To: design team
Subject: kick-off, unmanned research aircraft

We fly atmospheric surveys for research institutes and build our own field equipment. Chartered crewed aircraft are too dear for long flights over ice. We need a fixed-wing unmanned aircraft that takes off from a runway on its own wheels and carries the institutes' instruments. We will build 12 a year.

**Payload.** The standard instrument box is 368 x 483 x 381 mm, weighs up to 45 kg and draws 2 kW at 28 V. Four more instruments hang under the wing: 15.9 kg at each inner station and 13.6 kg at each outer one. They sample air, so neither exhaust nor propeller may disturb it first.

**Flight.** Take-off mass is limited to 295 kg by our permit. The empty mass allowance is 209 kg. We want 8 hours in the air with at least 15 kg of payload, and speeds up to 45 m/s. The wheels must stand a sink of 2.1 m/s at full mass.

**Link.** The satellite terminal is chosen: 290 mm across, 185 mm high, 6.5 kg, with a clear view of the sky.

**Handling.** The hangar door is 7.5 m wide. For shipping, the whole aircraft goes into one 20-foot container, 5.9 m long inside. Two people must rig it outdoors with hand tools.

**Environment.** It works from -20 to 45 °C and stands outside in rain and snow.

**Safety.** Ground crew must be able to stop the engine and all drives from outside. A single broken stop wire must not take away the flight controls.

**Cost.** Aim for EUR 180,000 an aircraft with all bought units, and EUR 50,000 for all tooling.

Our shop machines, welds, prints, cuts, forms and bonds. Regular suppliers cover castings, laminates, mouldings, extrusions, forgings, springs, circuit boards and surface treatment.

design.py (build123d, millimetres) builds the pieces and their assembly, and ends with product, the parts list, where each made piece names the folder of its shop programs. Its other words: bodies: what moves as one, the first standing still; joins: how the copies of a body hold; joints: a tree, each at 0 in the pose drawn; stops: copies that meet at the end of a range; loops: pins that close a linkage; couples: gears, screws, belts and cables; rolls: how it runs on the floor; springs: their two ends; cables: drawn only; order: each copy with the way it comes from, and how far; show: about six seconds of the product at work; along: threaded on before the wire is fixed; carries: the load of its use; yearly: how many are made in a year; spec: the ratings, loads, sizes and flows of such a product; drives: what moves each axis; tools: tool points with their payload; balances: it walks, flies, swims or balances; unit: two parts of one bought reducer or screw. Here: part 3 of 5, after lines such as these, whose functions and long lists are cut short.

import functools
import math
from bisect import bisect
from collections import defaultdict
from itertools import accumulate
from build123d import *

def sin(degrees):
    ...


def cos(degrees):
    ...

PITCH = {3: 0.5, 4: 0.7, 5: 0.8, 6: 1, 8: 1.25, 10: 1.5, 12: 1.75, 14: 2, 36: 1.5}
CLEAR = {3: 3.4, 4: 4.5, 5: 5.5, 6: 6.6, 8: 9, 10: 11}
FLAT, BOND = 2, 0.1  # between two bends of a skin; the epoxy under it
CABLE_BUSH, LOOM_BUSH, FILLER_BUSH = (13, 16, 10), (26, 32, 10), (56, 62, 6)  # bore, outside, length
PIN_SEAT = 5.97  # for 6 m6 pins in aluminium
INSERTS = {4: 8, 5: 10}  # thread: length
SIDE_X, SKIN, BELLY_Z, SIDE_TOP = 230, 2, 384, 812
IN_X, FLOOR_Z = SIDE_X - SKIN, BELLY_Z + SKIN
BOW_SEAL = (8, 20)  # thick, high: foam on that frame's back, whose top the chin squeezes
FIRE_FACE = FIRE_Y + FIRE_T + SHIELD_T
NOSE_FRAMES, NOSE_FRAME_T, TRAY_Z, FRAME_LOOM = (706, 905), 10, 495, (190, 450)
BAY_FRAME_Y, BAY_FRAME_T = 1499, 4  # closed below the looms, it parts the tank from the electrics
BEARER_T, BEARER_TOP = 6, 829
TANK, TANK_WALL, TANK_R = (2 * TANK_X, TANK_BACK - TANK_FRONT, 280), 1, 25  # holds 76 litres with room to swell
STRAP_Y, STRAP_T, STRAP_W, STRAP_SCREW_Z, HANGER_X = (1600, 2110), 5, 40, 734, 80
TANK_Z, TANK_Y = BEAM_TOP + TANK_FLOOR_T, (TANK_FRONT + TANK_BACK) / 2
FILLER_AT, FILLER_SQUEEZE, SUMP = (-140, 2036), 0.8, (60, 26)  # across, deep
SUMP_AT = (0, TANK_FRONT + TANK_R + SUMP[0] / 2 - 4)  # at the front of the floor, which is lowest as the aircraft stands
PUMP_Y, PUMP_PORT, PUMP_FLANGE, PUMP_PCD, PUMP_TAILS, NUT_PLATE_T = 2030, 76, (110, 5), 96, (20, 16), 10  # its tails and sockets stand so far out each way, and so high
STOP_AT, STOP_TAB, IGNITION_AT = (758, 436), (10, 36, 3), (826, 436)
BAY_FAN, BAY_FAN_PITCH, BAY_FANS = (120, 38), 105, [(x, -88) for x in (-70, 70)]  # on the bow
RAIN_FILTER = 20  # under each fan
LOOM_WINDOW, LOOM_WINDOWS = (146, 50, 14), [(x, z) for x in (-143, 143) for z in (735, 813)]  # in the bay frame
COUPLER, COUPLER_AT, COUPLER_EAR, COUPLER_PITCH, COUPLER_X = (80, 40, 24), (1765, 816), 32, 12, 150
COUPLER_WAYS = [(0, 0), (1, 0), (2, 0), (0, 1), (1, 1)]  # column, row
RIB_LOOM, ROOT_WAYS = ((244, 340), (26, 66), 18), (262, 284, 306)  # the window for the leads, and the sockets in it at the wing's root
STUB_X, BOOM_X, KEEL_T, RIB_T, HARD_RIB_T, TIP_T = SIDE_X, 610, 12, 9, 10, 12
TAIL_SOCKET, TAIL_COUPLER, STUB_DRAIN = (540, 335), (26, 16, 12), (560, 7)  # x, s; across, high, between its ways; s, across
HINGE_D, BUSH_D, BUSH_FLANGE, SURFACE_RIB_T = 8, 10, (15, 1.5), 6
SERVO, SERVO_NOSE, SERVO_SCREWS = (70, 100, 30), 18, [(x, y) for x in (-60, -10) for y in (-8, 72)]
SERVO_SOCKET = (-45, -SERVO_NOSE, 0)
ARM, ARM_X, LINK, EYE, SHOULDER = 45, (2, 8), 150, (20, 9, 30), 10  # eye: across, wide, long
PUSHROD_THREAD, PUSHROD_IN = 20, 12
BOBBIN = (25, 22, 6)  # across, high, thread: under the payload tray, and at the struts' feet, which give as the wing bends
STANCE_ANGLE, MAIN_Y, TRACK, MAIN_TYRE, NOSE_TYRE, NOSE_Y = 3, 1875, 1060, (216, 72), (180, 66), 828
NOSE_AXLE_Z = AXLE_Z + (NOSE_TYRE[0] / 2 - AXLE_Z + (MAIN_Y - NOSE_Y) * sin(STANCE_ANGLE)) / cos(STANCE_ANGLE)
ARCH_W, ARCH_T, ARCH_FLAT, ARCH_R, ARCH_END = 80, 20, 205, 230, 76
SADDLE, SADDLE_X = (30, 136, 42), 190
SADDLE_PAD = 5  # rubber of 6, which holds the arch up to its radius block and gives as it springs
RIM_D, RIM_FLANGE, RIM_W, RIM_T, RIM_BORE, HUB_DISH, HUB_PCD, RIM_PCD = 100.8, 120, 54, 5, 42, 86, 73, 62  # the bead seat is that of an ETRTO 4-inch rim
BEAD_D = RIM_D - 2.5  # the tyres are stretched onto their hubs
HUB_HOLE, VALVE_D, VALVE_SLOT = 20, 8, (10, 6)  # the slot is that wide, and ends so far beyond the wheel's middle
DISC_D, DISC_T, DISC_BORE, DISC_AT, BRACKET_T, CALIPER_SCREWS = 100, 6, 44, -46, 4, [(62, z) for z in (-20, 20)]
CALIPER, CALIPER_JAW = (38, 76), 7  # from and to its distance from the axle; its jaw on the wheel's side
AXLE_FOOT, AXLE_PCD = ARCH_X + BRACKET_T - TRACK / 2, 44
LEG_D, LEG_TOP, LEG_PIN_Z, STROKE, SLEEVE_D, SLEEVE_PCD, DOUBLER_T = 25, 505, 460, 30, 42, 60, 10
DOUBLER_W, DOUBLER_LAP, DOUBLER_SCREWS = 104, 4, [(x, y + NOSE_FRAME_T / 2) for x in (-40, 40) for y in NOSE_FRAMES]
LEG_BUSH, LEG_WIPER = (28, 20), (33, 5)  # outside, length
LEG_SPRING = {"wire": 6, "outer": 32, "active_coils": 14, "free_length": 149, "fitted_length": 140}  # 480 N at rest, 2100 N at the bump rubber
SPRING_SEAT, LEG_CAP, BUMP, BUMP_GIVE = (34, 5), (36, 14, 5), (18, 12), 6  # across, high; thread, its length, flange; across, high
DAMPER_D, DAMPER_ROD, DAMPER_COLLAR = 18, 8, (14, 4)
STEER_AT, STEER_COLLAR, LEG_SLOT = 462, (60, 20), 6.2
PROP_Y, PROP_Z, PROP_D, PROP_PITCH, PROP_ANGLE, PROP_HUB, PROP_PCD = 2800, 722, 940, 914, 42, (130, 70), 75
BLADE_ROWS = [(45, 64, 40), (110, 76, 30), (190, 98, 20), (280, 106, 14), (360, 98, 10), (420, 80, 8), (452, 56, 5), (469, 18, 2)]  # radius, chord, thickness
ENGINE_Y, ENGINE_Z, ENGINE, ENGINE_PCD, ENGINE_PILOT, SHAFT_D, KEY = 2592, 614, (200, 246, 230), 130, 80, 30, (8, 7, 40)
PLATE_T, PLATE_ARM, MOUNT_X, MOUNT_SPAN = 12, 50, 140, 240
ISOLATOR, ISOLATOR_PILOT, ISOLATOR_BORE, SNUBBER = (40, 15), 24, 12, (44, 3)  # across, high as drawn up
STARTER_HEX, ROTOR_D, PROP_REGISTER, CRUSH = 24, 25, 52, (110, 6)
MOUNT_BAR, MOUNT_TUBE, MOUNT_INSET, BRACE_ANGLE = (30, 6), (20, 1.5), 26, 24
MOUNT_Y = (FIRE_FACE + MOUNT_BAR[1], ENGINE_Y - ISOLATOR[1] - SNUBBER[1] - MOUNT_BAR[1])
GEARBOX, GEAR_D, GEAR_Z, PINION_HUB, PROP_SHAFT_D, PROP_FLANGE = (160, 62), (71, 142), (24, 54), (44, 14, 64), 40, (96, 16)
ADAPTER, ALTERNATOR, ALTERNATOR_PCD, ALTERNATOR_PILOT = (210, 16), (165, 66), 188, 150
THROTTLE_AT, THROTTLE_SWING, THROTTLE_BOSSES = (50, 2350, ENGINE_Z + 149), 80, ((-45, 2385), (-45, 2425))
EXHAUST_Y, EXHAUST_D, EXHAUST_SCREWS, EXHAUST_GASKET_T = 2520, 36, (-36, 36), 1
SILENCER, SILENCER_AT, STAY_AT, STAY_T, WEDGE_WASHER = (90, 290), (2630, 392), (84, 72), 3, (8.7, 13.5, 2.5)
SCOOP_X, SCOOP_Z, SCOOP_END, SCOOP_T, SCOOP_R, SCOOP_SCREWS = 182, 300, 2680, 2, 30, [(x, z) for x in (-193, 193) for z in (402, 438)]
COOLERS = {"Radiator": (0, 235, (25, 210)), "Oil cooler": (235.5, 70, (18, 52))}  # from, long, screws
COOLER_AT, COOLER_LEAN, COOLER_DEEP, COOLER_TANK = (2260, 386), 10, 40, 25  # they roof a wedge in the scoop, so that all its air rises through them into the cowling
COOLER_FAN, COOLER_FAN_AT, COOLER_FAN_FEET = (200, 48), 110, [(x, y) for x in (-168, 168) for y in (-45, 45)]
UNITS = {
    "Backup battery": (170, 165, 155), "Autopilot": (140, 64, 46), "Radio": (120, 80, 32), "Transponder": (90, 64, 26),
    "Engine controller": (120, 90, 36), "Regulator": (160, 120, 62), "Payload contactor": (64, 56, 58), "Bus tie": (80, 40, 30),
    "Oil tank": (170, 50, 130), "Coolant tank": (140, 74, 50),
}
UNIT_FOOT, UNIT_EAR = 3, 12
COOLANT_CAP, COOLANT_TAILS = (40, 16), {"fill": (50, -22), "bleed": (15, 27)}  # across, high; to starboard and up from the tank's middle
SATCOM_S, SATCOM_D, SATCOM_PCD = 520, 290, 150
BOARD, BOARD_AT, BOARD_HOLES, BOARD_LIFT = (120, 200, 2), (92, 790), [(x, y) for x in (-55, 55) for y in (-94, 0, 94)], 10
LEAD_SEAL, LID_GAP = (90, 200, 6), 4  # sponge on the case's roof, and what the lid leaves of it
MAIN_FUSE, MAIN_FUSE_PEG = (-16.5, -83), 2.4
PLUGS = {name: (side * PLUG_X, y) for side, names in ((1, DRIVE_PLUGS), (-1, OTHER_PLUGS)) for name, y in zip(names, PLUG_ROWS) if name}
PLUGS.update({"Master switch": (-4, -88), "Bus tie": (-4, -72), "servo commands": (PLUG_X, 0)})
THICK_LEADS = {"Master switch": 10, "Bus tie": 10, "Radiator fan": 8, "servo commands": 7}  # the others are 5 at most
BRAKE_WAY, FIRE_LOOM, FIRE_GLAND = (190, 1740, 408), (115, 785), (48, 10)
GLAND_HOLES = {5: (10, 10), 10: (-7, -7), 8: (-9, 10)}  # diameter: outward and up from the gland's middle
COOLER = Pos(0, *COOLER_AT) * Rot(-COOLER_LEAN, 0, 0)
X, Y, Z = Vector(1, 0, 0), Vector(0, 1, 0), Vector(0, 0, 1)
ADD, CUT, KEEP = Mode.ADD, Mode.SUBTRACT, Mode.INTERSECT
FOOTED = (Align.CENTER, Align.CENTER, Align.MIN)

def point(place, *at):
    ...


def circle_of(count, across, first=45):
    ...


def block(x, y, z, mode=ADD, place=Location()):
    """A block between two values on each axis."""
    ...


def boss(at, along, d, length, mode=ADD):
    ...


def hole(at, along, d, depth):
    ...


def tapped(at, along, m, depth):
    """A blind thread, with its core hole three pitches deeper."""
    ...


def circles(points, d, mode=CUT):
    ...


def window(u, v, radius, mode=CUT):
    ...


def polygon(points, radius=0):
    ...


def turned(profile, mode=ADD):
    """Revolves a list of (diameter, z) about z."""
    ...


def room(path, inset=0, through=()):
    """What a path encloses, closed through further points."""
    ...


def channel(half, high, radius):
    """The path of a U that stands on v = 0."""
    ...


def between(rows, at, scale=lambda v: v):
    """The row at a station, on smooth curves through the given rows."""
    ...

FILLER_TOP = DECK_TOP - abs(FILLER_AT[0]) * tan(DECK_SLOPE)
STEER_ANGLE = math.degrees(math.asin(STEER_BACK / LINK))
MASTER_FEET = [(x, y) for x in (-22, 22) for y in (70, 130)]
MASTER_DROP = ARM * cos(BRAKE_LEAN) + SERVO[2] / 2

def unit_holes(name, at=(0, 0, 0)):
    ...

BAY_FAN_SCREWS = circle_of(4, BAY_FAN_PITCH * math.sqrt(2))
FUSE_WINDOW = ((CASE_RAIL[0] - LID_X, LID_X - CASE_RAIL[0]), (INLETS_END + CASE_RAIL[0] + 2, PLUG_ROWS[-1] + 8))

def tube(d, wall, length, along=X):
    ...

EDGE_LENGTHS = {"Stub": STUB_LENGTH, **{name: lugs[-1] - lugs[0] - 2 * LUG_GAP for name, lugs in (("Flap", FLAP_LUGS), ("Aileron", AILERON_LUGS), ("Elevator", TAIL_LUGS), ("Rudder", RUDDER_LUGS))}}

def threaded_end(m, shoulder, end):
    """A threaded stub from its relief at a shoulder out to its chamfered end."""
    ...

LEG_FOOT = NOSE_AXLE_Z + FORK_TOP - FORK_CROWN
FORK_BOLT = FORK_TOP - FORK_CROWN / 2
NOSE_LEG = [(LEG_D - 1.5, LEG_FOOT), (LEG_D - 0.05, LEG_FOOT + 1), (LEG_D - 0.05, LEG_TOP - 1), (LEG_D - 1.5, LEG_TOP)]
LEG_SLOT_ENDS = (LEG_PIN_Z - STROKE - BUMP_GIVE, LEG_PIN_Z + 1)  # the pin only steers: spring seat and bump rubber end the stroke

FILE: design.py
def make_nose_leg():
    with BuildPart() as leg:
        turned([(0, LEG_FOOT), *NOSE_LEG, (0, LEG_TOP)])
        with BuildSketch(Plane.YZ):
            with Locations((0, sum(LEG_SLOT_ENDS) / 2)):
                SlotCenterToCenter(LEG_SLOT_ENDS[1] - LEG_SLOT_ENDS[0], LEG_SLOT, rotation=90)
        extrude(amount=LEG_D, both=True, mode=CUT)
        hole((0, -LEG_D, NOSE_AXLE_Z + FORK_BOLT), Y, 8, 2 * LEG_D)
        tapped((0, 0, LEG_TOP), -Z, 8, 16)
    return leg.part


SLEEVE_FACE = FLOOR_Z + DOUBLER_T
SPRING_FOOT = LEG_TOP + SPRING_SEAT[1]
SLEEVE_ROOF = SPRING_FOOT + LEG_SPRING["fitted_length"]
SLEEVE_TOP = SLEEVE_ROOF + LEG_CAP[1]
SLEEVE = [(SLEEVE_D - 5, BELLY_Z), (SLEEVE_D - 4, BELLY_Z + 0.5), (SLEEVE_D - 4, SLEEVE_FACE), (75, SLEEVE_FACE), (75, SLEEVE_FACE + 8), (SLEEVE_D, SLEEVE_FACE + 8), (SLEEVE_D, SLEEVE_TOP - 1), (SLEEVE_D - 2, SLEEVE_TOP)]
SLEEVE_MOUTH = [(LEG_WIPER[0], BELLY_Z), (LEG_WIPER[0], BELLY_Z + LEG_WIPER[1]), (LEG_BUSH[0], BELLY_Z + LEG_WIPER[1])]
SLEEVE_BRIDGE, SLEEVE_BORE, SLEEVE_THREAD = 9, LEG_CAP[0] - PITCH[LEG_CAP[0]], SLEEVE_ROOF - 4


def make_sleeve():
    with BuildPart() as sleeve:
        turned([*SLEEVE_MOUTH[::-1], *SLEEVE, (LEG_CAP[0], SLEEVE_TOP), (LEG_CAP[0], SLEEVE_THREAD), (SLEEVE_BORE, SLEEVE_THREAD), (SLEEVE_BORE, LEG_TOP), (LEG_BUSH[0], LEG_TOP)])
        for x in (-1, 1):
            block((x * SLEEVE_BRIDGE, x * SLEEVE_D), (-SLEEVE_D, SLEEVE_D), (LEG_PIN_Z - LEG_SLOT / 2, LEG_PIN_Z + LEG_SLOT / 2), CUT)
        for x, y in circle_of(4, SLEEVE_PCD):
            hole((x, y, SLEEVE_FACE), Z, CLEAR[6], 8)
    return sleeve.part


CAP_THREAD, CAP_PINS = threaded_end(LEG_CAP[0], 0, LEG_CAP[1]), circle_of(2, 26, 0)


def make_leg_cap():  # z runs down; screwing it home preloads the spring
    with BuildPart() as cap:
        turned([(CLEAR[8], -LEG_CAP[2]), (SLEEVE_D, -LEG_CAP[2]), (SLEEVE_D, 0), *CAP_THREAD, (CLEAR[8], LEG_CAP[1])])
        for x, y in CAP_PINS:
            hole((x, y, -LEG_CAP[2]), Z, CLEAR[4], LEG_CAP[1] + LEG_CAP[2])  # for a pin spanner
    return cap.part


def make_doubler():  # it runs under both nose frames, so that the wheel presses it into their notches
    with BuildPart() as doubler:
        with BuildSketch():
            window((-DOUBLER_W / 2, DOUBLER_W / 2), (NOSE_FRAMES[0] - DOUBLER_LAP - NOSE_Y, NOSE_FRAMES[1] + NOSE_FRAME_T + DOUBLER_LAP - NOSE_Y), DOUBLER_LAP, ADD)
            circles([(0, 0)], SLEEVE_D - 3.7)
            circles([(x, y - NOSE_Y) for x, y in DOUBLER_SCREWS], CLEAR[5])
            circles(circle_of(4, SLEEVE_PCD), 6)
        extrude(amount=DOUBLER_T)
    return doubler.part


def make_steering_collar():
    d, high = STEER_COLLAR
    with BuildPart() as collar:
        with BuildSketch() as outline:
            Circle(d / 2)
            with Locations((ARM / 2 * sin(STEER_ANGLE), -ARM / 2 * cos(STEER_ANGLE))):
                SlotCenterToCenter(ARM, 18, rotation=STEER_ANGLE - 90)
            fillet([v for v in outline.vertices() if abs(Vector(v).length - d / 2) < 0.01 and v.Y < -1], 7)
            Circle(SLEEVE_D / 2 + 0.05, mode=CUT)
            circles([(ARM * sin(STEER_ANGLE), -ARM * cos(STEER_ANGLE))], 5)
        extrude(amount=high / 2, both=True)
        hole((-d, 0, 0), X, PIN_SEAT, 2 * d)
    return collar.part


def make_leg_spring():
    with BuildPart() as spring:
        tube(LEG_SPRING["outer"], LEG_SPRING["wire"], LEG_SPRING["fitted_length"], Z)
    return spring.part


# ---------------------------------------------------------------- engine mount: on the engine z runs aft, y down

MOUNT_GAP = MOUNT_Y[1] - MOUNT_Y[0]
CENTRES = PROP_Z - ENGINE_Z


def make_mount_bar():
    with BuildPart() as bar:
        block((-MOUNT_BAR[0] / 2, MOUNT_BAR[0] / 2), (0, MOUNT_BAR[1]), (-MOUNT_SPAN / 2 - 15, MOUNT_SPAN / 2 + 15))
        for z in (-MOUNT_SPAN / 2, MOUNT_SPAN / 2):
            hole((0, 0, z), Y, CLEAR[8], MOUNT_BAR[1])
    return bar.part


def make_mount_tube(slant):
    length = MOUNT_GAP / cos(slant)
    with BuildPart() as strut:
        boss((0, -20, 0), Y, MOUNT_TUBE[0], length + 40)
        hole((0, -20, 0), Y, MOUNT_TUBE[0] - 2 * MOUNT_TUBE[1], length + 40)
        block((-50, 50), (0, MOUNT_GAP), (-400, 400), KEEP, Rot(-slant, 0, 0))
        hole((0, length / 2, 0), X, 3, MOUNT_TUBE[0])
    return strut.part


MOUNT_EARS = [(x * MOUNT_X, y * MOUNT_SPAN / 2) for x in (-1, 1) for y in (-1, 1)]
STAYS = [(x * STAY_AT[0], STAY_AT[1]) for x in (-1, 1)]


def make_engine_plate():  # clamped between engine and gearbox
    with BuildPart() as plate:
        with BuildSketch() as outline:
            Circle(GEARBOX[0] / 2)
            for ear in MOUNT_EARS[:2]:
                SlotCenterPoint((0, 0), ear, PLATE_ARM)
            fillet([v for v in outline.vertices() if abs(Vector(v).length - GEARBOX[0] / 2) < 0.01 and abs(v.Y) > 1], 15)
            circles([(0, 0)], ENGINE_PILOT)
            circles(MOUNT_EARS, ISOLATOR_PILOT)
            circles(circle_of(4, ENGINE_PCD), CLEAR[8])
            circles(STAYS, 8)
        extrude(amount=PLATE_T)
    return plate.part


def make_crush_plate():
    with BuildPart() as plate:
        with BuildSketch():
            Circle(CRUSH[0] / 2)
            RegularPolygon((STARTER_HEX + 0.4) / 2, 6, major_radius=False, mode=CUT)  # for the outside starter's bit
            circles(circle_of(6, PROP_PCD, 0), CLEAR[8])
        extrude(amount=CRUSH[1])
    return plate.part


ADAPTER_BORE = [(ALTERNATOR_PILOT + 1, 0), (ALTERNATOR_PILOT, 0.5), (ALTERNATOR_PILOT, 3), (ENGINE_PILOT, 3), (ENGINE_PILOT, ADAPTER[1])]


def make_adapter():
    with BuildPart() as adapter:
        turned([*ADAPTER_BORE, (ADAPTER[0], ADAPTER[1]), (ADAPTER[0], 0)])
        for x, y in circle_of(4, ENGINE_PCD):
            hole((x, y, 0), Z, CLEAR[8], ADAPTER[1])
            hole((x, y, 0), Z, 15, 11)
        for x, y in circle_of(4, ALTERNATOR_PCD, 0):
            hole((x, y, 0), Z, 6, ADAPTER[1])
    return adapter.part


def make_throttle_bracket():
    x, y, _ = THROTTLE_AT
    with BuildPart() as bracket:
        with BuildSketch():
            window((-60, x), (y - SERVO_NOSE, y + SERVO[1] - SERVO_NOSE + 4), 8, ADD)
            circles([(x + u, y + v) for u, v in SERVO_SCREWS], CLEAR[4])
            circles(THROTTLE_BOSSES, CLEAR[6])
        extrude(amount=-4)
    return bracket.part


# ---------------------------------------------------------------- bought parts

CAP_HEAD, BUTTON_HEAD, HEX_KEY = {5: 8.5, 6: 10, 8: 13}, {3: 5.7, 4: 7.6, 5: 9.5, 6: 10.5}, {3: 2, 4: 2.5, 5: 3, 6: 4, 8: 6}


def key_socket(m, top, deep):
    with BuildSketch(Plane.XY.offset(top)) as socket:
        RegularPolygon(HEX_KEY[m] / 2, 6, major_radius=False)
    extrude(socket.sketch, amount=-deep, mode=CUT)

def make_screw(kind, m, length):
    d = CAP_HEAD[m] if kind == "Cap" else BUTTON_HEAD[m]
    head = [(d, 0), (d, 0.9 * m), (0.9 * d, m)] if kind == "Cap" else [(d, 0), (d, 0.08 * m), (0.8 * d, 0.36 * m), (0.45 * d, 0.55 * m)]
    with BuildPart() as screw:
        turned([(0, -length), (m - 1, -length), (m, 0.5 - length), (m, 0), *head, (0, head[-1][1])])
        key_socket(m, head[-1][1], head[-1][1] * 0.55)
    return screw.part


def make_shoulder_screw():
    with BuildPart() as screw:
        turned([(0, -SHOULDER - 8), (5, -SHOULDER - 8), (5, -SHOULDER), (5.96, -SHOULDER), (5.96, 0), (10, 0), (10, 4.5), (0, 4.5)])
        key_socket(5, 4.5, 2.5)
    return screw.part


def make_nut(m, flats, high, collar=0):
    with BuildPart() as nut:
        with BuildSketch():
            RegularPolygon(flats / 2, 6, major_radius=False)
        extrude(amount=high)
        if collar:
            boss((0, 0, high), Z, 0.9 * flats, collar)
        hole((0, 0, 0), Z, m, high + collar)
    return nut.part


def make_ring(bore, outside, length):
    with BuildPart() as ring:
        tube(outside, (outside - bore) / 2, length, Z)
    return ring.part


def make_spring_seat():
    return make_ring(8.4, *SPRING_SEAT)


def make_hose_bush():
    bore, outside, _ = CABLE_BUSH
    with BuildPart() as bush:
        turned([(bore, -2), (outside + 6, -2), (outside + 6, 0), (outside, 0), (outside, 4), (bore, 4)])
    return bush.part


def make_insert(m):
    with BuildPart() as insert:
        tube(m + 1, 0.5, INSERTS[m], -Z)
    return insert.part


def make_bearing_ring(bearing, outer):
    split_at = bearing[0] + 0.32 * (bearing[1] - bearing[0])
    return make_ring(split_at + 0.1, bearing[1], bearing[2]) if outer else make_ring(bearing[0], split_at, bearing[2])


def make_pin(d, length):
    with BuildPart() as pin:
        turned([(0, 0), (0.8 * d, 0), (d, 0.1 * d), (d, length - 0.1 * d), (0.8 * d, length), (0, length)])
    return pin.part


def make_bush():
    with BuildPart() as bush:
        turned([(HINGE_D + 0.08, -SURFACE_RIB_T), (BUSH_D + 0.02, -SURFACE_RIB_T), (BUSH_D + 0.02, 0), (BUSH_FLANGE[0], 0), BUSH_FLANGE, (HINGE_D + 0.08, BUSH_FLANGE[1])])
    return bush.part


DAMPER_FOOT = SPRING_FOOT + DAMPER_COLLAR[1] + BUMP[1] + STROKE


def make_damper():
    stud = SLEEVE_TOP + LEG_CAP[2] + 12
    with BuildPart() as damper:
        turned([(0, DAMPER_FOOT), (DAMPER_D, DAMPER_FOOT), (DAMPER_D, SLEEVE_ROOF), (8, SLEEVE_ROOF), (8, stud), (0, stud)])
        hole((0, 0, DAMPER_FOOT), Z, DAMPER_ROD + 0.06, 70)
    return damper.part


def make_damper_rod():
    collar, high = DAMPER_COLLAR
    with BuildPart() as rod:
        boss((0, 0, LEG_TOP - 13), Z, DAMPER_ROD, DAMPER_FOOT + 30 - LEG_TOP + 13)
        boss((0, 0, SPRING_FOOT), Z, collar, high)
    return rod.part


def make_rod_end():
    across, wide, long = EYE
    with BuildPart() as end:
        boss((-wide / 2 + 1, 0, 0), X, across, wide - 2)
        boss((-wide / 2, 0, 0), X, 11, wide)
        boss((0, 7, 0), Y, 9.5, long - 7)
        hole((-wide, 0, 0), X, 6, 2 * wide)
        hole((0, long, 0), -Y, 6, PUSHROD_IN + 3)
    return end.part


def make_servo():
    deep, long, thick = SERVO
    with BuildPart() as servo:
        block((-deep, 0), (-SERVO_NOSE, long - SERVO_NOSE), (-thick / 2, thick / 2))
        fillet(servo.edges().filter_by(Axis.X), 4)
        boss((0, 0, 0), X, 22, 1.5)
        hole(SERVO_SOCKET, Y, 14, 3)  # keyed socket
        hole((2, 0, 0), -X, 12.06, 26)
        for x, y in SERVO_SCREWS:
            hole((x, y, -thick / 2), Z, 4, 10)
    return servo.part


def lever(hub):
    with BuildSketch(Plane.YZ.offset(ARM_X[0])) as outline:
        Circle(hub / 2)
        with Locations((0, -ARM / 2)):
            SlotCenterToCenter(ARM, 13, rotation=90)
        circles([(0, -ARM)], 5)
    extrude(outline.sketch, amount=ARM_X[1] - ARM_X[0])


def make_servo_output():
    with BuildPart() as output:
        lever(20)
        boss((ARM_X[0], 0, 0), -X, 12, 25.8)
    return output.part


def make_tyre(d, wide):
    r, bead, half = d / 2, RIM_FLANGE / 2 + 0.5, wide / 2
    with BuildPart() as tyre:
        with BuildSketch(Plane.XZ):
            with BuildLine():
                wall = [(bead, RIM_W / 2), (bead + 0.35 * (r - bead), half), (bead + 0.82 * (r - bead), 0.68 * half)]
                Spline(*wall, (r, 0), *((u, -v) for u, v in wall[::-1]))
                Polyline((bead, -RIM_W / 2), (BEAD_D / 2, -RIM_W / 2), (BEAD_D / 2, RIM_W / 2), (bead, RIM_W / 2))
            make_face()
            with Locations(*((r, v) for v in (-15, -6, 6, 15))):
                Rectangle(9, 2, mode=CUT)
        revolve(axis=Axis.Z)
        boss((RIM_D / 2 + 1, 0, 0), -X, VALVE_D, (RIM_D - HUB_PCD + VALVE_D) / 2 + 2)
        boss((HUB_PCD / 2, 0, 0), Z, VALVE_D - 0.4, RIM_W / 2 + 2)
    return tyre.part


def make_caliper():
    with BuildPart() as caliper:
        with BuildSketch(Plane.XY.offset(AXLE_FOOT)):
            window(CALIPER, (-30, 30), 9, ADD)
        extrude(amount=DISC_AT + CALIPER_JAW - AXLE_FOOT)
        hole((0, 0, DISC_AT - DISC_T - 0.4), Z, DISC_D + 4, DISC_T + 0.8)
        for u, v in CALIPER_SCREWS:
            hole((u, v, AXLE_FOOT), Z, 6, 14)
    return caliper.part


def make_master_cylinder():
    with BuildPart() as cylinder:
        boss((0, 48, 0), Y, 28, 100)
        block((-10, 10), (60, 140), (-MASTER_DROP, 0))
        block((-29, 29), (60, 140), (-MASTER_DROP, UNIT_FOOT - MASTER_DROP))
        boss((0, 95, 0), X, 30, 44)
        hole((0, 48, 0), Y, 12.06, 62)
        for x, y in MASTER_FEET:
            hole((x, y, -MASTER_DROP), Z, CLEAR[4], UNIT_FOOT)
    return cylinder.part


def make_master_piston():
    with BuildPart() as piston:
        with BuildSketch(Plane.YZ):
            window((-8, 18), (-8, 8), 7, ADD)
            circles([(0, 0)], 5)
        extrude(amount=(ARM_X[1] - ARM_X[0]) / 2, both=True)
        boss((0, 16, 0), Y, 12, 77)
    return piston.part


ENGINE_FACE = Location(Plane((0, ENGINE_Y, ENGINE_Z), x_dir=X, z_dir=Y))
BUTTERFLY = Pos(THROTTLE_AT[0], THROTTLE_AT[1] + LINK, THROTTLE_AT[2])


def make_engine():
    wide, long, high = ENGINE
    throttle = point(ENGINE_FACE.inverse() * BUTTERFLY, 0, 0, 0)
    with BuildPart() as engine:
        for z, thick, less in ((0, 30, 34), (-30, 46, 10), (-76, 86, 0), (-162, 46, 10), (-208, long - 208, 34)):
            with BuildSketch(Plane.XY.offset(z)):
                RectangleRounded(wide - less, high - less, 72)
            extrude(amount=-thick)
        for x, y in circle_of(8, wide - 8, 22.5):
            boss((x, y * high / wide, -24), -Z, 18, 190)
        for z in (-100, -138):
            boss((wide / 2 - 5, 10, z), X, 16, 22)  # spark plugs
        boss((-wide / 2 + 10, 40, -120), -X, 60, 18)  # coolant pump
        boss((0, -high / 2 + 10, throttle.Z), -Y, 56, 72)  # throttle body
        boss((0, throttle.Y - 28, throttle.Z), -Y, 90, 40)  # air filter
        boss((0, throttle.Y, throttle.Z), X, 22, throttle.X + 1.5)
        hole((throttle.X + 2, throttle.Y, throttle.Z), -X, 10.06, 74)
        block((-50, 50), (high / 2 - 30, high / 2 + 5), (EXHAUST_Y - ENGINE_Y - 25, EXHAUST_Y - ENGINE_Y + 25))
        hole((0, high / 2 + 5, EXHAUST_Y - ENGINE_Y), -Y, EXHAUST_D, 30)
        for x in EXHAUST_SCREWS:
            hole((x, high / 2 + 5, EXHAUST_Y - ENGINE_Y), -Y, 8, 16)
        for x, y in THROTTLE_BOSSES:
            top = throttle.Y + SERVO[2] / 2 + 4
            boss((x, top, y - ENGINE_Y), Y, 18, 60)
            hole((x, top, y - ENGINE_Y), Y, 6, 14)
        for z, out in ((0, Z), (-long, -Z)):
            boss((0, 0, z), out, ENGINE_PILOT - 0.05, 5)
            for x, y in circle_of(4, ENGINE_PCD):
                hole((x, y, z), -out, 8, 18)
        hole((0, 0, 5), -Z, 38.06, long + 10)
        hole((0, 0, -84), -Z, 110.4, 70)
    return engine.part


def make_engine_shaft():
    shoulder, end = PINION_HUB[1], PINION_HUB[2] - 2
    with BuildPart() as shaft:
        turned([(0, -ENGINE[1] - 55), (ROTOR_D, -ENGINE[1] - 55), (ROTOR_D, -ENGINE[1] - 12), (38, -ENGINE[1] - 12), (38, -153.8), (110, -153.8), (110, -84.2), (38, -84.2), (38, shoulder), (SHAFT_D - 0.01, shoulder), (SHAFT_D - 0.01, end), (0, end)])
        block((SHAFT_D / 2 + 3 - KEY[1], SHAFT_D / 2 + 3), (-KEY[0] / 2 + 0.01, KEY[0] / 2 - 0.01), (shoulder + 4, shoulder + 4 + KEY[2]))  # its DIN 6885 keys
        block((ROTOR_D / 2 + 3 - KEY[1], ROTOR_D / 2 + 3), (-KEY[0] / 2 + 0.01, KEY[0] / 2 - 0.01), (-ENGINE[1] - 50, -ENGINE[1] - 20))
    return shaft.part


def make_throttle_lever():
    with BuildPart() as throttle:
        lever(18)
        boss((ARM_X[0], 0, 0), -X, 10, 73.8)
    return throttle.part


def make_alternator():
    d, long = ALTERNATOR
    with BuildPart() as alternator:
        turned([(0, -long), (d - 16, -long), (d, 8 - long), (d, -8), (ADAPTER[0] - 4, -8), (ADAPTER[0] - 4, 0), (ALTERNATOR_PILOT - 0.05, 0), (ALTERNATOR_PILOT - 0.05, 2.5), (50.06, 2.5), (50.06, -6), (110.6, -6), (110.6, -50), (0, -50)])
        for x, y in circle_of(4, ALTERNATOR_PCD, 0):
            hole((x, y, 0), -Z, CLEAR[6], 8)
    return alternator.part


def make_alternator_rotor():
    with BuildPart() as rotor:
        turned([(ROTOR_D - 0.03, 2), (50, 2), (50, -6.3), (110, -6.3), (110, -49.7), (ROTOR_D - 0.03, -49.7)])
        block((0, ROTOR_D / 2 + 3.3), (-KEY[0] / 2, KEY[0] / 2), (-50, 2), CUT)
    return rotor.part


FLANGE_AT = PROP_Y - PROP_HUB[1] / 2 - ENGINE_Y


def make_gearbox():
    wide, deep = GEARBOX
    with BuildPart() as case:
        with BuildSketch(Plane.XY.offset(PLATE_T)):
            with Locations((0, -CENTRES / 2)):
                SlotCenterToCenter(CENTRES, wide, rotation=90)
            circles(circle_of(4, ENGINE_PCD), CLEAR[8])
        extrude(amount=deep)
        boss((0, 0, PLATE_T), -Z, ENGINE_PILOT - 0.05, 5)
        with Locations((0, -CENTRES, PLATE_T + deep)):
            Cone(55, 32, FLANGE_AT - PROP_FLANGE[1] - PLATE_T - deep - 6, align=FOOTED)
        hole((0, 0, 0), Z, PINION_HUB[0] + 0.06, PINION_HUB[2] + 0.3)
        hole((0, -CENTRES, GEAR_Z[0] - 8.3), Z, PROP_SHAFT_D + 0.06, FLANGE_AT)
        for y, d in zip((0, -CENTRES), GEAR_D):
            hole((0, y, GEAR_Z[0] - 0.3), Z, d + 2, GEAR_Z[1] - GEAR_Z[0] + 0.6)
    return case.part


def make_pinion():
    hub, start, end = PINION_HUB
    with BuildPart() as pinion:
        turned([(SHAFT_D, start), (hub, start), (hub, GEAR_Z[0]), (GEAR_D[0], GEAR_Z[0]), (GEAR_D[0], GEAR_Z[1]), (hub, GEAR_Z[1]), (hub, end), (SHAFT_D, end)])
        block((0, SHAFT_D / 2 + 3.3), (-KEY[0] / 2, KEY[0] / 2), (start, end), CUT)  # DIN 6885 keyway
    return pinion.part


def make_propeller_shaft():
    d, (flange, thick) = PROP_SHAFT_D, PROP_FLANGE
    with BuildPart() as shaft:
        turned([(0, GEAR_Z[0] - 8), (d, GEAR_Z[0] - 8), (d, GEAR_Z[0]), (GEAR_D[1], GEAR_Z[0]), (GEAR_D[1], GEAR_Z[1]), (d, GEAR_Z[1]), (d, FLANGE_AT - thick), (flange, FLANGE_AT - thick), (flange, FLANGE_AT), (0, FLANGE_AT)])
        hole((0, 0, FLANGE_AT), -Z, PROP_REGISTER, 7)
        for x, y in circle_of(6, PROP_PCD, 0):
            hole((x, y, FLANGE_AT), -Z, 8, thick)
    return shaft.part


def make_propeller():
    """Four blades of left-hand pitch: turning anticlockwise seen from behind, it pushes forward."""
    def section(radius, chord, thick):
        twist = min(math.degrees(math.atan(PROP_PITCH / (2 * math.pi * radius))), 52)
        ahead, back = Vector(0, cos(twist), -sin(twist)), Vector(0, -sin(twist), -cos(twist))
        face = [X * radius + ahead * chord * u + back * thick * v for u, v in ((-0.55, -0.25), (-0.2, 0.3), (0.15, 0.6), (0.38, 0.38), (0.45, -0.05), (0.36, -0.34), (0, -0.4), (-0.55, -0.33))]
        return Wire([Edge.make_spline(face, parameters=[0, 3, 6, 8, 9, 10, 13, 17]), Edge.make_line(face[-1], face[0])])

    blade = Solid.make_loft([section(r, *between(BLADE_ROWS, r)) for r in (45, 80, 120, 160, 200, 240, 280, 320, 355, 385, 410, 430, 446, 458, 465, 469)])
    with BuildPart() as propeller:
        Cylinder(PROP_HUB[0] / 2, PROP_HUB[1])
        with PolarLocations(0, 4):
            add(blade)
        boss((0, 0, -PROP_HUB[1] / 2), -Z, PROP_REGISTER - 0.1, 6)
        hole((0, 0, PROP_HUB[1] / 2), Z, PROP_HUB[0] - 4, 20)
        hole((0, 0, PROP_HUB[1]), -Z, 25, 2 * PROP_HUB[1])
        for x, y in circle_of(6, PROP_PCD, 0):
            hole((x, y, PROP_HUB[1]), -Z, 8.2, 2 * PROP_HUB[1])
    return propeller.part


def make_bobbin():
    """A rubber isolator, tapped at both ends."""
    d, high, m = BOBBIN
    with BuildPart() as bobbin:
        turned([(0, 0), (d, 0), (d, 3), (0.85 * d, high / 2), (d, high - 3), (d, high), (0, high)])
        hole((0, 0, high), -Z, m, 1.4 * m)
        hole((0, 0, 0), Z, m, 1.4 * m)
    return bobbin.part


def make_engine_isolator():
    """One of the two rubbers on each side of the engine plate; the bolt through both holds the engine even if they fail."""
    d, high = ISOLATOR
    with BuildPart() as rubber:
        turned([(ISOLATOR_BORE, -PLATE_T / 2), (ISOLATOR_PILOT, -PLATE_T / 2), (ISOLATOR_PILOT, 0), (d, 0), (d + 2, high / 2), (d, high), (ISOLATOR_BORE, high)])
    return rubber.part


EXHAUST_PORT = Pos(0, EXHAUST_Y, ENGINE_Z - ENGINE[2] / 2 - 5)


def exhaust_flange():
    window((-50, 50), (-25, 25), 12, ADD)
    circles([(x, 0) for x in EXHAUST_SCREWS], CLEAR[8])
    circles([(0, 0)], EXHAUST_D)


def make_exhaust_gasket():
    with BuildPart() as gasket:
        with BuildSketch() as outline:
            exhaust_flange()
        extrude(outline.sketch, amount=-EXHAUST_GASKET_T)
    return gasket.part


def make_silencer():
    (d, long), can, plate = SILENCER, point(EXHAUST_PORT.inverse(), 0, *SILENCER_AT), EXHAUST_PORT.inverse() * ENGINE_FACE
    with BuildPart() as silencer:
        with BuildSketch(Plane.YZ):
            circles([(can.Y, can.Z)], d + 18, ADD)
            circles([(can.Y, can.Z)], d + 16)
            with Locations((can.Y, can.Z + 25)):
                Rectangle(2 * d, d, align=(Align.CENTER, Align.MIN), mode=KEEP)  # heat shield
            circles([(can.Y, can.Z)], d, ADD)
        extrude(amount=long / 2, both=True)
        with BuildSketch(Plane.XY.offset(-EXHAUST_GASKET_T)) as outline:
            exhaust_flange()
        extrude(outline.sketch, amount=-6)
        with BuildLine() as pipe:
            FilletPolyline((0, 0, -EXHAUST_GASKET_T), (0, 0, -80), (0, can.Y - 20, -80), radius=40)
        with BuildSketch(Plane.XY.offset(-EXHAUST_GASKET_T)) as section:
            Circle(EXHAUST_D / 2 + 2)
        sweep(section.sketch, path=pipe.line)
        boss((-100, can.Y, can.Z - 10), Y, 36, 70)
        for x, y in STAYS:
            block((x - 12, x + 12), (y - 12, ENGINE_Z - SILENCER_AT[1] - 20), (PLATE_T, PLATE_T + STAY_T), ADD, plate)
            hole(point(plate, x, y, PLATE_T), Y, CLEAR[8], STAY_T)
        hole((-100, can.Y + 20, can.Z - 10), Y, 33, 50)
        hole((0, 0, 0), -Z, EXHAUST_D, 35)
    return silencer.part


COOLER_X = SCOOP_X - SCOOP_T


def make_cooler(name):
    _, long, places = COOLERS[name]
    with BuildPart() as cooler:
        with BuildSketch():
            Rectangle(2 * COOLER_X, long, align=(Align.CENTER, Align.MIN))
            with Locations((0, long / 2)), GridLocations(0, 10, 1, long // 10 - 1):
                Rectangle(2 * (COOLER_X - COOLER_TANK), 7, mode=CUT)
        extrude(amount=COOLER_DEEP)
        for x in (-1, 1):
            for y in places:
                hole((x * COOLER_X, y, COOLER_DEEP * 0.6), -x * X, 5, 12)
        for x, y in COOLER_FAN_FEET * (name == "Radiator"):
            hole((x, COOLER_FAN_AT + y, COOLER_DEEP), -Z, 5, 12)
    return cooler.part


def make_front_seal():
    low, high = (point(COOLER, 0, 0, z) for z in (2, COOLER_DEEP))
    with BuildPart() as seal:
        with BuildSketch(Plane.YZ):
            add(polygon([(FIRE_FACE, low.Z), (low.Y, low.Z), (high.Y, high.Z), (FIRE_FACE, high.Z)]))
        extrude(amount=COOLER_X, both=True)
    return seal.part


def make_rear_seal():
    back = point(COOLER, 0, sum(COOLERS["Oil cooler"][:2]), 0).Y
    with BuildPart() as seal:
        with BuildSketch(Plane.XZ.offset(-back)):
            with Locations((0, SCOOP_Z)):
                add(room(channel(SCOOP_X, 60, SCOOP_R), SCOOP_T))
        extrude(amount=10)
        block((-SIDE_X, SIDE_X), (0, 400), (0, 100), CUT, COOLER)
    return seal.part


def impeller(d, high):
    """The motor and blades of a fan, drawn at rest in its ring."""
    boss((0, 0, 2), Z, 0.4 * d, high - 2)
    for k in range(7):
        block((0.15 * d, d / 2 + 1), (-0.4 * high, 0.4 * high), (-0.75, 0.75), ADD, Pos(0, 0, high / 2) * Rot(0, 0, 360 * k / 7) * Rot(40, 0, 0))


def make_radiator_fan():
    d, high = COOLER_FAN
    with BuildPart() as fan:
        with BuildSketch():
            with GridLocations(0, 2 * COOLER_FAN_FEET[-1][1], 1, 2):
                SlotCenterToCenter(2 * COOLER_FAN_FEET[-1][0], 20)
            circles(COOLER_FAN_FEET, CLEAR[5])
        extrude(amount=UNIT_FOOT)
        boss((0, 0, 0), Z, d, high)
        hole((0, 0, 0), Z, d - 10, high)
        impeller(d - 10, high)
    return fan.part


def make_bay_fan():
    side, high = BAY_FAN
    with BuildPart() as fan:
        with BuildSketch():
            RectangleRounded(side, side, 6)
            Circle(side / 2 - 4, mode=CUT)
        extrude(amount=high)
        impeller(side - 8, high)
        for x, y in BAY_FAN_SCREWS:
            hole((x, y, 0), Z, 4, 10)
    return fan.part


def make_rain_filter():
    side = BAY_FAN[0]
    with BuildPart() as cassette:
        with BuildSketch():
            RectangleRounded(side, side, 6)
            Circle(side / 2 - 4, mode=CUT)
            circles(BAY_FAN_SCREWS, CLEAR[4])
        extrude(amount=RAIN_FILTER)
        for y in range(-40, 41, 10):
            half = math.sqrt((side / 2 - 2) ** 2 - max(abs(y) - 6, 0) ** 2)
            block((-half, half), (-8, 8), (-0.5, 0.5), ADD, Pos(0, y, RAIN_FILTER / 2) * Rot(50, 0, 0))
    return cassette.part


def make_bow_seal():
    with BuildPart() as seal:
        block((-IN_X, IN_X), (0, BOW_SEAL[0]), (0, BOW_SEAL[1]))
    return seal.part


def make_lead_seal():
    with BuildPart() as seal:
        with BuildSketch():
            RectangleRounded(*LEAD_SEAL[:2], 5)
            window(*FUSE_WINDOW, 3)
            for name, spot in PLUGS.items():
                circles([spot], THICK_LEADS.get(name, 5))
        extrude(amount=LEAD_SEAL[2])
    return seal.part


PUMP_SCREWS = [(x, PUMP_Y + y) for x, y in circle_of(4, PUMP_PCD)]
HANGERS = [(x, y) for x in (-HANGER_X, HANGER_X) for y in STRAP_Y]


def make_tank():
    """A bladder, drawn full. With deck, pump and aft strap off it folds, and comes out behind the rear spar."""
    top, (bowl, deep) = TANK_Z + TANK[2], SUMP
    with BuildPart() as tank:
        with Locations((0, TANK_Y, TANK_Z)):
            Box(*TANK, align=FOOTED)
        fillet(tank.edges(), TANK_R)
        offset(amount=-TANK_WALL, mode=CUT)
        boss((*FILLER_AT, top), Z, FILLER_BUSH[0] + FILLER_SQUEEZE, FILLER_TOP - top)  # neck and flush cap
        chamfer(tank.edges().group_by(Axis.Z)[-1], 1)
        block((-HANGER_X - 15, HANGER_X + 15), (STRAP_Y[0] - 15, STRAP_Y[0] + 15), (top - NUT_PLATE_T, top))
        block((FILLER_AT[0] - 40, HANGER_X + 15), (PUMP_Y - PUMP_FLANGE[0] / 2, STRAP_Y[1] + 15), (top - NUT_PLATE_T, top))
        hole((0, PUMP_Y, top), -Z, PUMP_PORT, NUT_PLATE_T)
        for x, y in HANGERS + PUMP_SCREWS:
            hole((x, y, top), -Z, 5, NUT_PLATE_T - 1)
        boss((*SUMP_AT, TANK_Z), -Z, bowl, deep)
        hole((*SUMP_AT, TANK_Z + TANK_WALL), -Z, bowl - 4, deep - TANK_WALL)
        boss((*SUMP_AT, TANK_Z - deep), -Z, 16, TANK_Z - deep - BELLY_Z)  # water drain, flush with the belly
    return tank.part


def make_fuel_pump():
    """It hangs from its flange, with both pumps in a swirl pot on the cell's floor."""
    floor, (out, high) = TANK_WALL - TANK[2], PUMP_TAILS
    with BuildPart() as pump:
        turned([(0, floor), (PUMP_PORT - 4, floor), (PUMP_PORT - 4, floor + 130), (24, floor + 130), (24, -30), (PUMP_PORT - 1, -30), (PUMP_PORT - 1, 0), (PUMP_FLANGE[0], 0), PUMP_FLANGE, (0, PUMP_FLANGE[1])])
        for x in (-out, out):
            for y in (-out, out):
                boss((x, y, PUMP_FLANGE[1]), Z, 14, high)  # a socket for each pump, and tails for feed and return
        for x, y in PUMP_SCREWS:
            hole((x, y - PUMP_Y, 0), Z, CLEAR[5], PUMP_FLANGE[1])
    return pump.part


def make_unit(name, tails=None):
    long, wide, high = UNITS[name]
    with BuildPart() as unit:
        Box(long, wide, high, align=FOOTED)
        fillet(unit.edges().filter_by(Axis.Z), 5)
        chamfer(unit.edges().group_by(Axis.Z)[-1], 2)
        with BuildSketch():
            RectangleRounded(long + 2 * UNIT_EAR, wide, 3)
            circles(unit_holes(name), CLEAR[4])
        extrude(amount=UNIT_FOOT)
        for x, y in tails or [(-long / 4, 0), (long / 4, 0)]:
            boss((x, y, high), Z, 14 if tails else 18, 8)  # keyed sockets, terminals or hose tails
    return unit.part


def make_coolant_tank():
    """Its floor stands above the engine's jacket, so that air rises into it."""
    _, wide, high = UNITS["Coolant tank"]
    with BuildPart() as tank:
        add(make_unit("Coolant tank", COOLANT_TAILS.values()))
        boss((0, wide / 2, high / 2), Y, *COOLANT_CAP)
    return tank.part


def make_satcom():
    with BuildPart() as satcom:
        turned([(0, 0), (SATCOM_PCD + 30, 0), (SATCOM_PCD + 30, 22), (110, 30), (100, 70), (SATCOM_D, 130), (SATCOM_D, 140), (130, 100), (16, 92), (16, 175), (44, 175), (44, 185), (0, 185)])
        for x, y in circle_of(4, SATCOM_PCD):
            hole((x, y, 0), Z, 5, 12)
    return satcom.part


def make_panel_fitting(stem, grip, profile):
    """A fitting that passes through a skin, with stem left behind it for a nut."""
    with BuildPart() as fitting:
        turned([(0, -grip - 14), (stem, -grip - 14), (stem, 0), *profile, (0, profile[-1][1])])
    return fitting.part


def make_stop_button():
    wide, long, thick = STOP_TAB
    with BuildPart() as button:
        add(make_panel_fitting(22, SKIN, [(30, 0), (30, 6), (20, 6), (20, 10), (42, 10), (42, 16), (30, 21)]))
        with BuildSketch():
            with Locations((0, -long / 2)):
                SlotOverall(long, wide, rotation=90)
            circles([(0, wide / 2 - long)], wide / 2)  # for the ground crew's padlock
        extrude(amount=thick)
    return button.part


def make_pitot():
    with BuildPart() as pitot:
        turned([(0, -18), (10, -18), (10, 0), (20, 0), (20, 3), (8, 6), (8, 52), (0, 52)])
        boss((0, 4, 48), -Y, 7, 110)
    return pitot.part


def make_saddle_pad():
    with BuildPart() as pad:
        Box(ARCH_W, SADDLE[0], SADDLE_PAD, align=FOOTED)
    return pad.part


def make_edge_grommet():
    with BuildPart() as grommet:
        with BuildSketch():
            RectangleRounded(*LOOM_WINDOW)
            RectangleRounded(LOOM_WINDOW[0] - 4, LOOM_WINDOW[1] - 4, LOOM_WINDOW[2] - 2, mode=CUT)
        extrude(amount=BAY_FRAME_T / 2 + 2, both=True)
    return grommet.part


def make_fire_gland():
    with BuildPart() as gland:
        Cylinder(FIRE_GLAND[0] / 2, FIRE_GLAND[1])
        for d, (x, y) in GLAND_HOLES.items():
            hole((x, y, -FIRE_GLAND[1]), Z, d, 2 * FIRE_GLAND[1])
    return gland.part


def make_loom_coupler():
    """It stands on z = 0; the leads plug in along y from both sides, and meet in its middle."""
    high, long, wide = COUPLER
    with BuildPart() as coupler:
        Box(wide, long, high, align=FOOTED)
        with BuildSketch():
            RectangleRounded(wide, 2 * COUPLER_EAR + 14, 4)
            circles([(0, -COUPLER_EAR), (0, COUPLER_EAR)], CLEAR[4])
        extrude(amount=UNIT_FOOT)
        for column, row in COUPLER_WAYS:
            hole((COUPLER_PITCH * (row - 0.5), -long / 2, IN_X - BEARER_T - COUPLER_X - COUPLER_PITCH * column), Y, 7, long)
    return coupler.part


def make_root_coupler():
    """It fills the boom rib's window; the wing's leads plug in from outboard."""
    (s0, s1), (h0, h1), radius = RIB_LOOM
    with BuildPart() as coupler:
        with BuildSketch(Plane.YZ):
            window((s0 + BOND, s1 - BOND), (h0 + BOND, h1 - BOND), radius - BOND, ADD)
            circles([(s, (h0 + h1) / 2) for s in ROOT_WAYS], 7)
        extrude(amount=KEEL_T / 2 + 4, both=True)
    return coupler.part


def make_tail_coupler():
    """Its collar lies under the stub wing; the boom's leads plug in from below."""
    d, high, pitch = TAIL_COUPLER
    with BuildPart() as coupler:
        turned([(0, -2), (d + 6, -2), (d + 6, 0), (d, 0), (d, high), (0, high)])
        for x in (-pitch / 2, pitch / 2):
            hole((x, 0, -2), Z, 7, high + 2)
    return coupler.part


def make_standoff():
    with BuildPart() as standoff:
        add(make_nut(3, 5.5, BOARD_LIFT))
        boss((0, 0, -5), Z, 3, 8)
    return standoff.part


def make_board():
    with BuildPart() as board:
        with BuildSketch():
            Rectangle(*BOARD[:2])
            circles(BOARD_HOLES, 3.2)
            circles([MAIN_FUSE], MAIN_FUSE_PEG)
        extrude(amount=BOARD[2])
    return board.part


# ---------------------------------------------------------------- the pieces

GREY, PALE, BLACK, BARE = "#8f989e paint", "#d9dcdc paint", "#1c1d1f paint", "aluminium"
SHEET, PLATE, SPAR, STEEL, STAINLESS = "aluminium 5052-H32", "aluminium 6061-T6", "aluminium 7075-T6", "structural steel S355", "stainless steel 304"
MADE = {  # 42CrMo4 is bought quenched and tempered
    "Dome": ("PC", GREY), "Chin": ("PC", GREY), "Left cowl": ("PPSU", "#8f989e plastic"), "Right cowl": ("PPSU", "#8f989e plastic"),
    "Seam hoop": ("PC", "clear"), "Antenna shelf": (PLATE, BARE), "Left side": (PLATE, GREY), "Right side": (PLATE, GREY), "Belly": (SHEET, GREY), "Bow": (SHEET, GREY),
    "Nose frame": (PLATE, BARE), "Bay frame": (PLATE, BARE), "Gear beam": (PLATE, BARE), "Gear block": (PLATE, BARE), "Fire frame": (PLATE, BARE), "Fire shield": (STAINLESS, "stainless steel"),
    "Wing bearer": (SPAR, BARE), "Sill": (PLATE, BARE), "Deck": (SHEET, GREY), "Scoop": (SHEET, PALE), "Tank strap": (SHEET, BARE),
    **{f"Tank {wall}": ("plywood", "plywood") for wall in ("floor", "side", "back", "front")},
    "Equipment tray": (SHEET, BARE), "Payload tray": (PLATE, BARE), "Frame cleat": (PLATE, BARE), "Floor rib": ("plywood", "plywood"), "Brake plate": (PLATE, BARE),
    "Centre spar": (SPAR, BARE), "Centre socket": (SPAR, BARE), "Wing spar": (SPAR, BARE), "Outer spar": (SPAR, BARE), "Spar splice": (SPAR, BARE), "Wing pin": (SPAR, BARE), "Spar bush": (PLATE, BARE), "Pin bush": (PLATE, BARE),
    "Wing rib": ("plywood", "plywood"), "Hinge rib": (PLATE, BARE), "Stub rib": ("plywood", "plywood"), "Boom rib": (PLATE, GREY), "Stub skin": (PLATE, GREY),
    "Upper wing skin": (PLATE, GREY), "Left wing skin": (PLATE, GREY), "Right wing skin": (PLATE, GREY), "Nose strap": (PLATE, BARE), "Skin core": ("foam", "#d8cfa4 foam"),
    "Short rear spar": (SHEET, GREY), "Long rear spar": (SHEET, GREY), "Tip cap": ("ASA", "#b4babd plastic"),
    "Left flap": (PLATE, GREY), "Right flap": (PLATE, GREY), "Left aileron": (PLATE, GREY), "Right aileron": (PLATE, GREY), "Elevator": (PLATE, GREY), "Rudder": (PLATE, PALE),
    "Flap rib": (PLATE, GREY), "Rudder rib": (PLATE, GREY), "Flap fairing": ("PA12", GREY), "Wing horn": (PLATE, BLACK), "Tail horn": (PLATE, BLACK),
    **{f"{kind} edge strip": ("aluminium 6063-T6", BARE) for kind in EDGE_LENGTHS},
    "Wing hinge rod": (SPAR, BARE), "Elevator hinge rod": (SPAR, BARE), "Rudder hinge rod": (SPAR, BARE), "Pitot block": (PLATE, BARE),
    "Hatch": (PLATE, GREY), "Hatch ledge": (PLATE, BARE), "Pushrod": (SPAR, BARE), "Pylon rail": (PLATE, GREY), "Pylon fairing": ("PA12", "#a9b0b4 paint"),
    "Boom": (SPAR, GREY), "Boom nose": (PLATE, PALE), "Boom collar": (PLATE, PALE), "Front strut": (STAINLESS, BLACK), "Rear strut": (STAINLESS, BLACK),
    "Left strut foot": (STAINLESS, "stainless steel"), "Right strut foot": (STAINLESS, "stainless steel"),
    "Tailplane skin": (PLATE, GREY), "Tail rib": ("plywood", "plywood"), "Tail hinge rib": (PLATE, GREY), "Tailplane spar": (SHEET, GREY), "Fin spar": (SHEET, GREY),
    "Fin skin": (PLATE, PALE), "Left tail fitting": ("PA12", PALE), "Right tail fitting": ("PA12", PALE), "Fin cap": ("PA12", PALE), "Tail sleeve": (PLATE, BARE), "Tail skid": ("acetal (POM)", "black plastic"),
    "Gear arch": (SPAR, BARE), "Arch cover": ("PA12", BLACK), "Radius block": (PLATE, BARE), "Saddle": (PLATE, BLACK), "Wheel hub": (PLATE, BARE), "Wheel rim": (PLATE, BARE),
    "Brake disc": ("stainless steel 420", "stainless steel"), "Caliper bracket": (STAINLESS, "stainless steel"), "Main axle": ("alloy steel 42CrMo4", "zinc steel"), "Nose axle": ("alloy steel 42CrMo4", "zinc steel"),
    "Wheel spacer": (SPAR, BARE), "Fork spacer": (SPAR, BARE), "Disc spacer": (STAINLESS, "stainless steel"), "Spring seat": (STAINLESS, "stainless steel"), "Leg cap": (STAINLESS, "stainless steel"),
    "Nose fork": (SPAR, BARE), "Nose leg": ("alloy steel 42CrMo4", "chrome"), "Leg sleeve": (SPAR, BARE), "Gear doubler": (PLATE, BARE), "Steering collar": (PLATE, BARE), "Leg spring": ("spring steel", "steel"),
    "Mount bar": (STEEL, BLACK), "Mount tube": (STEEL, BLACK), "Mount brace": (STEEL, BLACK),
    "Engine plate": (PLATE, BARE), "Crush plate": (PLATE, BARE), "Alternator adapter": (PLATE, BARE), "Throttle bracket": (PLATE, BARE),
    "Distribution board": ("FR4", "green plastic"), "Board case": ("PA12", "black plastic"), "Case lid": (PLATE, BARE), "Bow frame": (PLATE, BARE),
}


def thread(male, m, start, end):
    return {"male": male, "d": m, "pitch": PITCH[m], "from": list(start), "to": list(end)}


def bought(name, grams, finish, threads=(), material="aluminium"):
    return {"bought": name, "grams": grams, "finish": finish, "material": material, "threads": list(threads)}


def servo_pieces(kind, name):
    return {
        f"{kind} servo": bought(name, 520, BLACK, [thread(False, 4, (x, y, -SERVO[2] / 2), (x, y, 10 - SERVO[2] / 2)) for x, y in SERVO_SCREWS]),
        f"{kind} servo arm": bought(name, 45, "#30343a paint", [thread(False, 5, (ARM_X[1], 0, -ARM), (ARM_X[0], 0, -ARM))]),
    }


def bobbin_piece(material):
    d, high, m = BOBBIN
    return bought(f"rubber isolator {d} x {high}, M{m}", 25, "black rubber", [thread(False, m, (0, 0, high), (0, 0, high - 1.4 * m)), thread(False, m, (0, 0, 0), (0, 0, 1.4 * m))], material)


def panel_piece(name, grams):
    return bought(name, grams, "black plastic", [{"male": True, "d": 22, "pitch": 1, "from": [0, 0, 0], "to": [0, 0, -SKIN - 14]}], "PA6")


MADE_THREADS = {"Leg cap": thread(True, LEG_CAP[0], (0, 0, 0), (0, 0, LEG_CAP[1])), "Leg sleeve": thread(False, LEG_CAP[0], (0, 0, SLEEVE_TOP), (0, 0, SLEEVE_THREAD))}
GEARBOX_NAME = "the engine maker's spur reduction gearbox 2:1 with torsional damper and thrust bearing, 120 N m out"
DAMPER_NAME = "hydraulic damper 18 x 94 with bump rubber, stroke 40, 2 kN at 1 m/s"
ENGINE_NAME = "liquid-cooled rotary engine (Wankel motor) 294 cc, 45 kW at 8000 rpm, 53 N m, fuel injection, speed sensor"
ENGINE_TOP = THROTTLE_AT[2] - SERVO[2] / 2 - 4
BOUGHT = {
    **servo_pieces("Fast", "brushless servo actuator 28 V, pulse-width command, 200:1 gears, magnetic encoder, 8 N m rated, 16 N m peak, IP67"),
    **servo_pieces("Slow", "brushless servo actuator 28 V, pulse-width command, 400:1 gears, magnetic encoder, 16 N m rated, 30 N m peak, IP67"),
    "Rod end": bought("rod end M6 female, stainless with PTFE-lined ball, ISO 12240-4", 25, "stainless steel", [thread(False, 6, (0, EYE[2], 0), (0, EYE[2] - PUSHROD_IN - 3, 0))], "stainless steel"),
    "Shoulder screw": bought("shoulder screw 6 x 10, M5, stainless, with locking patch", 6, "stainless steel", [thread(True, 5, (0, 0, -SHOULDER), (0, 0, -SHOULDER - 8))], "stainless steel"),
    "Hinge bush": bought("flanged polymer plain bearing 8 x 10 x 6", 1, "#c9b45a plastic", material="acetal (POM)"),

    "Leg bush": bought("polymer plain bearing 25 x 28 x 20, dry running", 4, "#c9b45a plastic", material="acetal (POM)"),
    "Leg wiper": bought("rod wiper 25 x 33 x 5 of polyurethane in a steel case", 5, "black rubber", material="TPU"),
    "Main tyre": bought("pneumatic tyre 2.80/2.50-4, 6 ply, with tube, at 5 bar", 950, "black rubber", material="rubber NR"),
    "Nose tyre": bought("pneumatic tyre 7 x 2.50-4 with tube", 600, "black rubber", material="rubber NR"),
    "Brake caliper": bought("hydraulic brake caliper, two 20 mm pistons, 60 N m on a 100 disc", 380, BLACK, [thread(False, 6, (u, v, AXLE_FOOT), (u, v, AXLE_FOOT + 14)) for u, v in CALIPER_SCREWS]),
    "Master cylinder": bought("brake master cylinder 12 mm with reservoir", 260, BARE),
    "Master piston": bought("brake master cylinder 12 mm with reservoir", 60, "stainless steel", [thread(False, 5, (3, 0, 0), (-3, 0, 0))]),
    "Engine": bought(ENGINE_NAME, 15500, BARE, [
        *(thread(False, 8, (x, y, z), (x, y, z + 18 * into)) for z, into in ((0, -1), (-ENGINE[1], 1)) for x, y in circle_of(4, ENGINE_PCD)),
        *(thread(False, 8, (x, ENGINE[2] / 2 + 5, EXHAUST_Y - ENGINE_Y), (x, ENGINE[2] / 2 - 11, EXHAUST_Y - ENGINE_Y)) for x in EXHAUST_SCREWS),
        *(thread(False, 6, (x, ENGINE_Z - ENGINE_TOP, y - ENGINE_Y), (x, ENGINE_Z - ENGINE_TOP + 14, y - ENGINE_Y)) for x, y in THROTTLE_BOSSES)]),
    "Engine shaft": bought(ENGINE_NAME, 4800, "steel", material="steel"),
    "Throttle lever": bought(ENGINE_NAME, 60, "zinc steel", [thread(False, 5, (ARM_X[1], 0, -ARM), (ARM_X[0], 0, -ARM))], "steel"),
    "Alternator": bought("permanent-magnet alternator 4.2 kW", 3600, "#55595e paint"),
    "Alternator rotor": bought("permanent-magnet alternator 4.2 kW", 1700, "steel", material="steel"),
    "Gearbox": bought(GEARBOX_NAME, 2300, BARE),
    "Gearbox pinion": bought(GEARBOX_NAME, 600, "steel", material="steel"),
    "Propeller shaft": bought(GEARBOX_NAME, 2300, "steel", [thread(False, 8, (x, y, FLANGE_AT), (x, y, FLANGE_AT - PROP_FLANGE[1])) for x, y in circle_of(6, PROP_PCD, 0)], "steel"),
    "Propeller": bought(f"four-blade pusher propeller {PROP_D} x {PROP_PITCH}, laminated beech", 2600, "#77797b paint", material="beech"),
    "Engine isolator": bought("half of a two-piece fail-safe engine mount 40 x 18, silicone of 60 Shore A", 28, "black rubber", material="silicone"),
    "Isolator sleeve": bought("steel sleeve 8.4 x 12 x 42 of the engine mount", 19, "zinc steel", material="steel"),
    "Snubbing washer": bought("snubbing washer 8.4 x 44 x 3 of the engine mount", 34, "zinc steel", material="steel"),
    "Payload isolator": bobbin_piece("rubber NR"),
    "Strut isolator": bobbin_piece("rubber CR"),
    "Leg damper": bought(DAMPER_NAME, 110, BLACK, [thread(True, 8, (0, 0, SLEEVE_ROOF), (0, 0, SLEEVE_TOP + LEG_CAP[2] + 12))], "steel"),
    "Leg damper rod": bought(DAMPER_NAME, 40, "steel", [thread(True, 8, (0, 0, SPRING_FOOT), (0, 0, LEG_TOP - 13))], "steel"),
    "Bump rubber": bought(DAMPER_NAME, 3, "black rubber", material="rubber NBR"),
    "Silencer": bought("exhaust silencer for the engine, stainless, with heat shield and two stays", 2200, "stainless steel", material="stainless steel"),
    "Exhaust gasket": bought("exhaust gasket of graphite on a steel core", 12, "steel", material="steel"),
    "Wedge washer": bought("wedge-locking washer pair M8, stainless", 2, "stainless steel", material="stainless steel"),
    **{name: bought(f"aluminium {name.lower()}, 360 x {long} x {COOLER_DEEP}", round(11.3 * long, -1), BLACK, [
        *(thread(False, 5, (x * COOLER_X, y, COOLER_DEEP * 0.6), (x * (COOLER_X - 12), y, COOLER_DEEP * 0.6)) for x in (-1, 1) for y in places),
        *(thread(False, 5, (x, COOLER_FAN_AT + y, COOLER_DEEP), (x, COOLER_FAN_AT + y, COOLER_DEEP - 12)) for x, y in COOLER_FAN_FEET * (name == "Radiator"))]) for name, (_, long, places) in COOLERS.items()},
    "Radiator fan": bought("axial fan 200 in an aluminium ring with thermostat, 28 V 100 W, 1000 m3/h", 900, BLACK),
    "Front duct seal": bought("self-adhesive silicone sponge strip 38 x 12, 360 long", 35, "black foam", material="silicone"),
    "Rear duct seal": bought("self-adhesive silicone sponge strip 36 x 10, 360 long", 30, "black foam", material="silicone"),
    "Bay fan": bought("axial fan 120 x 38 with thermostat, 28 V 30 W, 380 m3/h, IP68", 380, "black plastic", [thread(False, 4, (x, y, 0), (x, y, 10)) for x, y in BAY_FAN_SCREWS]),
    "Rain filter": bought("rain louvre with water-repellent filter for a 120 fan, 20 deep, IP55", 60, "black plastic", material="PA6"),
    "Lead seal": bought("self-adhesive soft EPDM sponge pad 90 x 200 x 6, pierced and slit for the leads", 10, "black foam", material="foam"),
    "Fuel tank": bought("flexible fuel bladder 76 L of nylon cloth and nitrile rubber, with nut plates, neck, vented flush cap, sump and water drain", 2600, "black rubber", [thread(False, 5, (x, y, TANK_Z + TANK[2]), (x, y, TANK_Z + TANK[2] - NUT_PLATE_T + 1)) for x, y in HANGERS + PUMP_SCREWS], "rubber NBR"),
    "Cable bush": bought("rubber cable bush 13 x 16 x 10", 1, "black rubber", material="rubber EPDM"),
    "Hose bush": bought("rubber bush 13 x 16 x 6 with a collar", 1, "black rubber", material="rubber EPDM"),
    "Loom bush": bought("rubber cable bush 26 x 32 x 10", 3, "black rubber", material="rubber EPDM"),
    "Filler bush": bought("rubber bush 56 x 62 x 6", 4, "black rubber", material="rubber NBR"),
    "Edge grommet": bought("rubber edging strip, 370 long", 8, "black rubber", material="rubber EPDM"),
    "Fire gland": bought("fireproof cable gland 48, pierced three times", 20, "black rubber", material="silicone"),
    "Saddle pad": bought("rubber bearing pad 80 x 30 x 6, 60 Shore A", 16, "black rubber", material="rubber CR"),
    "Dome gasket": bought("self-adhesive EPDM foam strip 2.5 x 2, 3400 long", 3, "black foam", material="foam"),
    "Deck gasket": bought("self-adhesive EPDM foam strip 6 x 2, 480 long", 1, "black foam", material="foam"),
    "Bow seal": bought("self-adhesive soft EPDM foam strip 20 x 8, 456 long", 8, "black foam", material="foam"),
    "Loom coupler": bought("coupler block for five keyed four-pole plugs, 5 A a pole", 90, "black plastic", material="PA6"),
    "Root coupler": bought("sealed coupler block for three keyed four-pole plugs, 5 A a pole", 60, "black plastic", material="PA6"),
    "Tail coupler": bought("sealed round coupler for two keyed four-pole plugs, 5 A a pole", 20, "black plastic", material="PA6"),
    "Backup battery": bought("sealed battery 24 V 20 Ah with protection", 10200, "#26282b plastic"),
    "Autopilot": bought("autopilot 28 V 6 W with inertial sensors, satellite receiver, CAN and ten servo outputs", 260, "#b03a2e paint"),
    "Radio": bought("command and video radio 28 V 30 W", 420, BLACK),
    "Transponder": bought("transponder 28 V 10 W with built-in aerial", 150, BLACK),
    "Engine controller": bought("engine controller with twin ignition 28 V 60 W, which feeds the coils of each ignition through an outside kill loop of its own", 700, BLACK),
    "Regulator": bought("rectifier and switching regulator, 28 V 150 A", 1900, BARE),
    "Payload contactor": bought("contactor 28 V 100 A with fuse, coil driver and CAN", 430, BLACK),
    "Bus tie": bought("two-way bus tie 28 V 60 A with 50 A fuse, 30 A limit on back-feed and low-voltage cut-off", 180, BARE),
